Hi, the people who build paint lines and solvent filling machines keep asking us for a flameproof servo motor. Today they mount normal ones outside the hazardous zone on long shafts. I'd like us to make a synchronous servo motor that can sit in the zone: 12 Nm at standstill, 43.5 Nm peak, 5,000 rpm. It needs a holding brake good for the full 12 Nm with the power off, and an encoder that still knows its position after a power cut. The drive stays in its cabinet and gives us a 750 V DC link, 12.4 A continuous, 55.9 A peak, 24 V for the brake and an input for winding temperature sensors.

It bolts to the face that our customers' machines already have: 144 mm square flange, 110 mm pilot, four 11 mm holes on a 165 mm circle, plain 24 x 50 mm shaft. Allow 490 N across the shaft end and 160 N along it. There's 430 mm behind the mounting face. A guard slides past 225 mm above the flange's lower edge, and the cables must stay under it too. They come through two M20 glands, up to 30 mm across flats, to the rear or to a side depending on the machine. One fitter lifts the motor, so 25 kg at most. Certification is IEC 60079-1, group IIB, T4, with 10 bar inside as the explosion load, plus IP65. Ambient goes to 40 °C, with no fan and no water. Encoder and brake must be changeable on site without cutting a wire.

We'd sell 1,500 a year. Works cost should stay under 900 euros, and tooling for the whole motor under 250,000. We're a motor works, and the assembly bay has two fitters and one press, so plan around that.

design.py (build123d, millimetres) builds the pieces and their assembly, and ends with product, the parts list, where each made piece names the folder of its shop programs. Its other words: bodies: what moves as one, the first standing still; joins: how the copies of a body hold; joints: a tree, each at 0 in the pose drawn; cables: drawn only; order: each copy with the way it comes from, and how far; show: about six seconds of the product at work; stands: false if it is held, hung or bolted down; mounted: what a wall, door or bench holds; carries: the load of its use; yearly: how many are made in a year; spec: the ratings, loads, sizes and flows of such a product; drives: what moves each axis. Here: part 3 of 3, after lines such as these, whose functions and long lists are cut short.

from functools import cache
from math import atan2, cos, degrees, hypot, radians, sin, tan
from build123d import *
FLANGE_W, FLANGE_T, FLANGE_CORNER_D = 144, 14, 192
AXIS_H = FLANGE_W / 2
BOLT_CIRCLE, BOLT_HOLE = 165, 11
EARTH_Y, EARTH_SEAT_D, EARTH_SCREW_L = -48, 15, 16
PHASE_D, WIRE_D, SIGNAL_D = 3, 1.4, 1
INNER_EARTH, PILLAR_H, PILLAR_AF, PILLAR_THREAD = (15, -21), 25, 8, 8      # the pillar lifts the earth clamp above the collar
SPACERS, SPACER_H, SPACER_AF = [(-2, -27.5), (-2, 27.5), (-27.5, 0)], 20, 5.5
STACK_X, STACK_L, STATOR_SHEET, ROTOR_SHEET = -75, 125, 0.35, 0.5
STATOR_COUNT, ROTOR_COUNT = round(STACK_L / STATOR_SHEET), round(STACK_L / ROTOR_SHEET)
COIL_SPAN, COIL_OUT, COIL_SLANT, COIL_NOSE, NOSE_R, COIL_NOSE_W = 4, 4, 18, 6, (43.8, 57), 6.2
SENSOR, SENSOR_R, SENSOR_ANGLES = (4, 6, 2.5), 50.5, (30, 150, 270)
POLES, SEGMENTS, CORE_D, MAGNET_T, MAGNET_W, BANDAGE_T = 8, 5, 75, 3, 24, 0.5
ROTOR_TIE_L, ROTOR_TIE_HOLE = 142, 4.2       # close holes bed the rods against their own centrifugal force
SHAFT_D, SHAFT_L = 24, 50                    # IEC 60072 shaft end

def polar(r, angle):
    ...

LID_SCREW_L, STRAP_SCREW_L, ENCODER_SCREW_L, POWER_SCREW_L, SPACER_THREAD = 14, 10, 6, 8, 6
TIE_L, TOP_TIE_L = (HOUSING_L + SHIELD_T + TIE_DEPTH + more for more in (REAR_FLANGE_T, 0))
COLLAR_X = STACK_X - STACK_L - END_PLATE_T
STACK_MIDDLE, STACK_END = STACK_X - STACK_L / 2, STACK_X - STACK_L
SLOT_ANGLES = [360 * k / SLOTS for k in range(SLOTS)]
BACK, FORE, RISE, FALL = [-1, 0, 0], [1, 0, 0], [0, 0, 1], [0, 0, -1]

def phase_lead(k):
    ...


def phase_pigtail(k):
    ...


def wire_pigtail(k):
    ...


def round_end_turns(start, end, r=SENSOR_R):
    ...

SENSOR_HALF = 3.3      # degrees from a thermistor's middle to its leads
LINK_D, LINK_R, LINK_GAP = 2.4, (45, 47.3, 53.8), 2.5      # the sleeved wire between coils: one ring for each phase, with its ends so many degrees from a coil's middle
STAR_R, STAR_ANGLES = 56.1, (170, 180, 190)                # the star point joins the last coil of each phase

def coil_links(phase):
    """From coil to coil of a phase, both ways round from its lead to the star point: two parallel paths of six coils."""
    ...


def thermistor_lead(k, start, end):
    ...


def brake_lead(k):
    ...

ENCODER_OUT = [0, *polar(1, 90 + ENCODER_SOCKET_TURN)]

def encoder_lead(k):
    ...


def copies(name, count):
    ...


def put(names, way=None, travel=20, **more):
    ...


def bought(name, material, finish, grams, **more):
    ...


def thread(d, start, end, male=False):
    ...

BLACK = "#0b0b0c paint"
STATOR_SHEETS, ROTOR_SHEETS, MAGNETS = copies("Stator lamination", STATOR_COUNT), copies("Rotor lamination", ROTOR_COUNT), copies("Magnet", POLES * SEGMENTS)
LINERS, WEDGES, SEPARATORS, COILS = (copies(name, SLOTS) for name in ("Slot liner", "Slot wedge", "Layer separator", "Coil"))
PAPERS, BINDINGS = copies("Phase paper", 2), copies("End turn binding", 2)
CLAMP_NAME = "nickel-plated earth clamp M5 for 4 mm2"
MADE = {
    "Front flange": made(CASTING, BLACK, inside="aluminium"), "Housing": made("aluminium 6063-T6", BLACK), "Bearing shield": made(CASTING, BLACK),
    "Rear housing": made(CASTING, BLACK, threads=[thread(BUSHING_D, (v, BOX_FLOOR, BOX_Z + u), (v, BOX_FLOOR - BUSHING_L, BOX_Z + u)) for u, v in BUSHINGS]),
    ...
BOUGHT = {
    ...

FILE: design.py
    **{name: bought(f"hexagon spacer M{d} x {height}, male and female", "brass", "nickel", grams, threads=[thread(d, (0, 0, 0), (0, 0, -length), True), thread(d, (0, 0, height), (0, 0, height - length - 2))])
       for name, d, height, length, grams in (("Spacer", 3, SPACER_H, SPACER_THREAD, 4), ("Earth pillar", 5, PILLAR_H, PILLAR_THREAD, 11))},
    "Encoder socket": bought("JST B8B-PH-K keyed header, 8 poles, 2 A", "PA6", "white plastic", 0.5), "Brake socket": bought("JST B4B-PH-K keyed header, 4 poles, 2 A", "PA6", "white plastic", 0.3),
    "Encoder plug": bought("JST PHR-8 keyed plug, 8 poles, 2 A", "PA6", "white plastic", 0.5), "Brake plug": bought("JST PHR-4 keyed plug, 4 poles, 2 A", "PA6", "white plastic", 0.3),
    "Encoder terminal": bought("terminal header MCV 1,5/8-G-3,5, 8 A", "PA6", "#3f9a52 plastic", 2), "Brake terminal": bought("terminal header MCV 1,5/4-G-3,5, 8 A", "PA6", "#3f9a52 plastic", 1),
    "Encoder field plug": bought("keyed terminal plug MC 1,5/8-ST-3,5, 1.5 mm2, 8 A", "PA6", "#3f9a52 plastic", 5.5),
    "Brake field plug": bought("keyed terminal plug MC 1,5/4-ST-3,5, 1.5 mm2, 8 A", "PA6", "#3f9a52 plastic", 3),
    "Earth clamp": bought(CLAMP_NAME, "brass", BLACK, 4.5), "Box earth clamp": bought(CLAMP_NAME, "brass", "nickel", 4.5),      # the outer one is painted after fitting
    "Box earth screw": {"bought": f"ISO4762 M5x{EARTH_SCREW_L}"}, "Earth spring washer": {"bought": "DIN137 M5", "finish": "blackened steel"}, "Strap spring washer": {"bought": "DIN137 M4", "finish": "blackened steel"},
    "Drive rivet": bought("round-head grooved pin ISO 8746 2 x 4", "stainless steel", "stainless steel", 0.2),
}

# The inserter draws separators and wedges in together with the coils, layer by layer, before the end turns are papered, formed and bound
# The wound stator is impregnated under vacuum and baked.
STATOR_STEPS = [
    put(STATOR_SHEETS[0]), *[put(sheet, BACK, 2) for sheet in STATOR_SHEETS[1:]],
    *[put(films, BACK, STACK_L + 10) for films in (LINERS, SEPARATORS, WEDGES)], *[put(name, in_place="wound") for name in COILS],
    put(PAPERS, in_place="wound"), put(copies("Thermistor", 3), BACK, 10), put(BINDINGS, in_place="wound")]
HOUSING_STEPS = [put("Housing-1"), {"group": "stator", "steps": STATOR_STEPS}, put("@stator", BACK, 215)]
ROTOR_STEPS = [
    put("Shaft-1"), put("End plate-2", FORE, SHAFT_L - COLLAR_X + 15), put("Rotor key-1", RISE, 40),
    {"group": "rotor stack", "steps": [put(ROTOR_SHEETS[0]), *[put(sheet, FORE, 2) for sheet in ROTOR_SHEETS[1:]]]}, put("@rotor stack", FORE, SHAFT_L - STACK_END + 5),
    put("End plate-1", FORE, SHAFT_L - STACK_X + 5), put("Rotor circlip-1", FORE, SHAFT_L - STACK_X),
    put(copies("Rotor rod", 4), FORE, ROTOR_TIE_L + 10), put(copies("Rotor nut", 8)[:4], FORE, 20), put(copies("Rotor nut", 8)[4:], BACK, 20),
    *[put(name, [0, *polar(1, (k % POLES + 0.5) * 360 / POLES)], 10) for k, name in enumerate(MAGNETS)],
    put("Bandage-1", in_place="wound"), put("Bandage ring-1", FORE, 130), put("Bandage ring-2", BACK, 115),
    {"group": "flange", "steps": [put("Front flange-1"), put("Flange O-ring-1", BACK, 35), put("Bearing O-ring-1", FORE, 35), put("Front dowel-1", BACK, 15)]}, put("@flange", FORE, 120),
    put("Wave spring-1", FORE, 90), put(["Front bearing inner-1", "Front bearing outer-1"], FORE, 90), put("Front circlip-1", FORE, 75),
    {"group": "cap", "steps": [put("Bearing cap-1"), put("Shaft seal-1", FORE, 15), put("Cap O-ring-1", BACK, 10)]}, put("@cap", FORE, 70), put(copies("Cap screw", 4), FORE, 30)]
SHIELD_STEPS = [
    put("Bearing shield-1"), put("Shield front O-ring-1", FORE, 10), put("Shield rear O-ring-1", BACK, 10), put("Rear dowel-1", BACK, 25),
    put("Lead sleeve-1", FORE, 35), put("Bearing shim-1", BACK, 40), put(["Rear bearing inner-1", "Rear bearing outer-1"], BACK, 40),
    put(["Brake body-1", *copies("Brake outlet", 2)], BACK, 30), put(copies("Brake screw", 4), BACK, 40)]
BUSHING_STEPS = [      # on the bench: the pigtails are threaded through the dam, and the resin is poured, cured and pressure tested
    {"group": f"{kind} bushing", "steps": [put(f"Lead bushing-{k + 1}"), put(f"{kind} dam-1", RISE, 20), put(f"{kind} potting-1", in_place="poured")]} for k, kind in enumerate(("Power", "Signal"))]
BOARD_STEPS = [put("Signal board-1"), put(["Encoder socket-1", "Brake socket-1", "Encoder terminal-1", "Brake terminal-1"], RISE, 10)]
LID_STEPS = [put("Box lid-1"), put("Lid O-ring-1", FALL, 10), put(copies("Plug O-ring", 2), BACK, 10), put(copies("Stopping plug", 2), BACK, 20)]

product = {
    "name": "Flameproof synchronous servo motor, 144 mm frame",
    "yearly": 1500,
    "pieces": {**{name: {"folder": name.lower().replace(" ", "_"), **piece} for name, piece in MADE.items()}, **BOUGHT},
    "bodies": {
        "frame": ["Housing-1"],
        "rotor": ["Shaft-1", *ROTOR_SHEETS, *MAGNETS, *copies("End plate", 2), *copies("Rotor rod", 4), *copies("Rotor nut", 8), "Bandage-1", *copies("Bandage ring", 2), "Rotor key-1", "Brake key-1",
                  "Front bearing inner-1", "Rear bearing inner-1", "Front circlip-1", "Rotor circlip-1", "Rear circlip-1", "Brake shim-1", "Brake armature-1", "Encoder shaft-1", "Encoder centre screw-1"]},
    "joins": [
        # Each stack is bonded by the varnish on its sheets.
        *[[a, b, "glue"] for sheets in (STATOR_SHEETS, ROTOR_SHEETS) for a, b in zip(sheets, sheets[1:])],
        # The stacks go in as wholes. The stator's shrink fit carries its torque, warm or cold; the rotor's fit centres it, and the key takes the torque.
        *[[sheet, "Housing-1", "press"] for sheet in STATOR_SHEETS], *[[sheet, "Shaft-1", "press"] for sheet in ROTOR_SHEETS],
        # Varnish holds films, coils and thermistors, and epoxy the magnets and bandage, on all that they touch, of which one copy is named
        *[[name, STATOR_SHEETS[STATOR_COUNT // 2], "glue"] for name in LINERS],
        *[[name, liner, "glue"] for films in (WEDGES, SEPARATORS) for name, liner in zip(films, LINERS)],
        *[[name, SEPARATORS[k - COIL_SPAN // 2], "glue"] for k, name in enumerate(COILS)],
        *[[name, COILS[0], "glue"] for name in PAPERS], *[[name, COILS[0], "tie"] for name in BINDINGS],
        *[[name, COILS[SLOT_ANGLES.index(a)], "glue"] for name, a in zip(copies("Thermistor", 3), SENSOR_ANGLES)],
        *[[name, ROTOR_SHEETS[int((k // POLES + 0.5) * ROTOR_COUNT / SEGMENTS)], "glue"] for k, name in enumerate(MAGNETS)],
        *[["Bandage-1", name, "glue"] for name in copies("End plate", 2)],
        *[[a, b, "press"] for a, b in zip(copies("Bandage ring", 2), copies("End plate", 2))],      # shrunk on over the wet tape, and cured with it
        ["Front bearing inner-1", "Shaft-1", "press"], ["Rear bearing inner-1", "Shaft-1", "press"], ["Shaft seal-1", "Bearing cap-1", "press"],
        ["Front dowel-1", "Front flange-1", "press"], ["Rear dowel-1", "Bearing shield-1", "press"],
        ["Power potting-1", "Lead bushing-1", "glue"], ["Signal potting-1", "Lead bushing-2", "glue"], ["Lead sleeve-1", "Bearing shield-1", "glue"],
        ["Lead tie-1", "Lead duct-1", "tie"], ["Socket tie-1", "Lead duct-1", "tie"],
        *[[name, "Brake body-1", "glue"] for name in copies("Brake outlet", 2)],      # potted in with the coil, as the brake is sold
        *[[f"{kind} {part}-1", "Signal board-1", "solder"] for kind in ("Encoder", "Brake") for part in ("socket", "terminal")],
        ["Encoder plug-1", "Encoder socket-1", "press"], ["Encoder plug-2", "Encoder body-1", "press"], ["Brake plug-1", "Brake socket-1", "press"],      # held by their friction locks
        ["Motor plug-1", "Motor socket-1", "press"], *[[f"{kind} field plug-1", f"{kind} terminal-1", "press"] for kind in ("Power", "Encoder", "Brake")],      # and these by their latches
        *[[name, "Housing-1", "press"] for name in copies("Drive rivet", 4)]],
    "joints": [{"name": "rotor", "type": "hinge", "on": "frame", "moves": "rotor", "at": [0, 0, AXIS_H], "axis": [1, 0, 0]}],
    # All coils drive all magnets, and one of each is named
    # The rating is the standstill torque; the drive's heat model lowers it toward top speed.
    "drives": [{"joint": "rotor", "by": [COILS[0], MAGNETS[0]], "rated": 12, "peak": 43.5, "speed": 5000 * 6, "brake": True}],
    # Supply, from the drive in its cabinet through the two entries:
    #   750 V DC link, inverter output 3 x 12.4 A (55.9 A peak): power field plug and terminal, 2.5 mm2 pigtails, motor plug and socket, the star-connected winding; PE on the clamp in the box.
    #   24 V 0.75 A from the drive's brake output: field plug X2.2 and X2.3, suppressor D1, plug J2, motor plug and socket, two wires to the brake coil.
    #   12 V 0.1 A from the drive's encoder input, with sine, cosine and data pairs: field plug X1, plug J1, eight wires to the encoder.
    #   The drive's thermistor input (2.5 V): field plug X2.1 and X2.4, plug J2, motor plug and socket, three thermistors in series.
    #   The stop circuit is the drive's: it brakes the rotor, drops the brake supply and cuts the torque, as it does on overtemperature.
    #   Fuses and earth-fault protection are the drive's too. All wires in the power bushing are insulated for 1000 V.
    "cables": [
        *[{"d": PHASE_D, "finish": f"{colour} rubber", "through": lead(k)} for lead in (phase_lead, phase_pigtail) for k, colour in enumerate(("brown", "black", "grey"))],
        *[{"d": LINK_D, "finish": "#e4dfd0 rubber", "through": link} for phase in range(3) for link in coil_links(phase)],
        *[{"d": LINK_D, "finish": "black rubber", "through": round_end_turns(a, b, STAR_R)} for a, b in zip(STAR_ANGLES, STAR_ANGLES[1:])],
        {"d": WIRE_D, "finish": "white rubber", "through": thermistor_lead(3, SENSOR_ANGLES[0] - SENSOR_HALF, 22)},
        {"d": WIRE_D, "finish": "white rubber", "through": thermistor_lead(0, SENSOR_ANGLES[2] + SENSOR_HALF, 338)},
        *[{"d": WIRE_D, "finish": "white rubber", "through": round_end_turns(a + SENSOR_HALF, a + 120 - SENSOR_HALF)} for a in SENSOR_ANGLES[:2]],
        {"d": WIRE_D, "finish": "red rubber", "through": brake_lead(1)}, {"d": WIRE_D, "finish": "blue rubber", "through": brake_lead(2)},
        *[{"d": WIRE_D, "finish": f"{colour} rubber", "through": wire_pigtail(k)} for k, colour in enumerate(("white", "red", "blue", "white"))],
        *[{"d": SIGNAL_D, "finish": f"{colour} rubber", "through": encoder_lead(k)} for k, colour in enumerate(("red", "blue", "white", "brown", "orange", "black", "grey", "green"))]],
    # Screws, bushings and the rotor's nuts are set with thread-locking compound; spring washers lock those that carry current.
    # Flame paths and O-rings go together with a grease that doesn't set.
    # Seal, board and encoder are changed behind their own cap, lid or cover. With the two plugs behind the cover pulled, the rear housing comes off whole, and duct and brake unscrew from the rear.
    # Leads pass the shield and the box floor with their contacts crimped on, and these then latch into their housings, in sight.
    # The field cables are led through the lid and screwed into their plugs outside the box; their slack lies in the 22 mm under the lid's roof.
    # The motor is built up on its shaft, whose drive end is screwed to the press's anvil while a sprung ring carries the flange. The housing hangs in the ram's holder and is lowered over the rotor on guides.
    # A sleeve through the brake's bore presses the rear bearing on by its inner ring, so the force runs down the shaft and passes no balls.
    "order": [
        *ROTOR_STEPS,
        {"group": "housing", "steps": HOUSING_STEPS}, put("@housing", BACK, 305),
        {"group": "shield", "steps": SHIELD_STEPS}, put("@shield", BACK, 90), put(copies("Top tie screw", 2), BACK, TOP_TIE_L + 5),
        put("Brake key-1", BACK, 50), put("Brake armature-1", BACK, 60), put("Brake shim-1", BACK, 25), put("Rear circlip-1", BACK, 25),
        put("Lead duct-1", BACK, 40), put(copies("Duct screw", 2), BACK, 70), put("Motor socket-1", [0, 1, 0], 15), put(["Lead tie-1", "Socket tie-1"], in_place="tied"),
        {"group": "rear housing", "steps": [put("Rear housing-1"), *BUSHING_STEPS, put("@Power bushing", RISE, 40), put("@Signal bushing", RISE, 40)]},
        put("@rear housing", BACK, 85), put(copies("Tie screw", 6), BACK, TIE_L + 5),
        put(["Encoder body-1", "Encoder shaft-1", "Encoder coupling-1"], BACK, 80), put("Encoder centre screw-1", BACK, 90), put(copies("Encoder screw", 2), BACK, 70),
        put("Encoder plug-2", path=[[7 * v for v in ENCODER_OUT], [-45, 0, 0]]), put("Motor plug-1", BACK, 50),
        put("Power terminal-1", RISE, 30), put(copies("Terminal screw", 2), RISE, 35), put("Earth spring washer-2", RISE, 30), put("Earth pillar-1", RISE, 35), put(copies("Spacer", 3), RISE, 35),
        put("Box earth clamp-1", RISE, 10), put("Earth spring washer-3", RISE, 10), put("Box earth screw-1", RISE, 20),
        {"group": "board", "steps": BOARD_STEPS}, put("@board", RISE, 40), put(copies("Board screw", 3), RISE, 20), put(["Encoder plug-1", "Brake plug-1"], RISE, 15),
        put(["Power field plug-1", "Encoder field plug-1", "Brake field plug-1"], RISE, 25),
        {"group": "cover", "steps": [put("Rear cover-1"), put("Cover O-ring-1", FORE, 10)]}, put("@cover", BACK, 25), put(copies("Cover screw", 6), BACK, 20),
        {"group": "lid", "steps": LID_STEPS}, put("@lid", RISE, 60), put(copies("Lid screw", 4), RISE, 55),
        put("Earth underlay-1", FORE, 10), put("Earth strap-1", FORE, 10), put(copies("Strap spring washer", 2), FORE, 10), put(copies("Strap screw", 2), FORE, 15),
        put("Earth clamp-1", RISE, 10), put("Earth spring washer-1", RISE, 10), put("Earth screw-1", RISE, 20),
        put("Rating plate-1", [0, 1, 0], 10), put(copies("Drive rivet", 4), [0, 1, 0], 10)],
    "show": [
        {"move": {"rotor": 90}, "seconds": 0.7}, {"move": {"rotor": 180}, "seconds": 0.7}, {"move": {"rotor": 1260}, "seconds": 2.4, "steady": True},
        {"move": {"rotor": 1080}, "seconds": 0.7}, {"move": {"rotor": 0}, "seconds": 1.5}],
    "stands": False, "mounted": ["Front flange-1"],
    "carries": [{"on": ["Shaft-1"], "newtons": 490}],
    "spec": {
        "size": [383 + SHAFT_L, FLANGE_W, 202], "grams": 18900,
        "mates": [["Front flange-1", f"PCD {BOLT_CIRCLE}"]], "volts": 530, "ip": 65,
        "loads": [{"joint": "rotor", "newton_metres": 43.5}, {"on": "Shaft-1", "newtons": 160, "way": BACK, "at": [SHAFT_L, 0, AXIS_H]},
                  *[{"in": name, "bar": 10} for name in ("Housing-1", "Rear housing-1", "Rear cover-1", "Box lid-1")]]},      # an explosion of group IIB gas
}
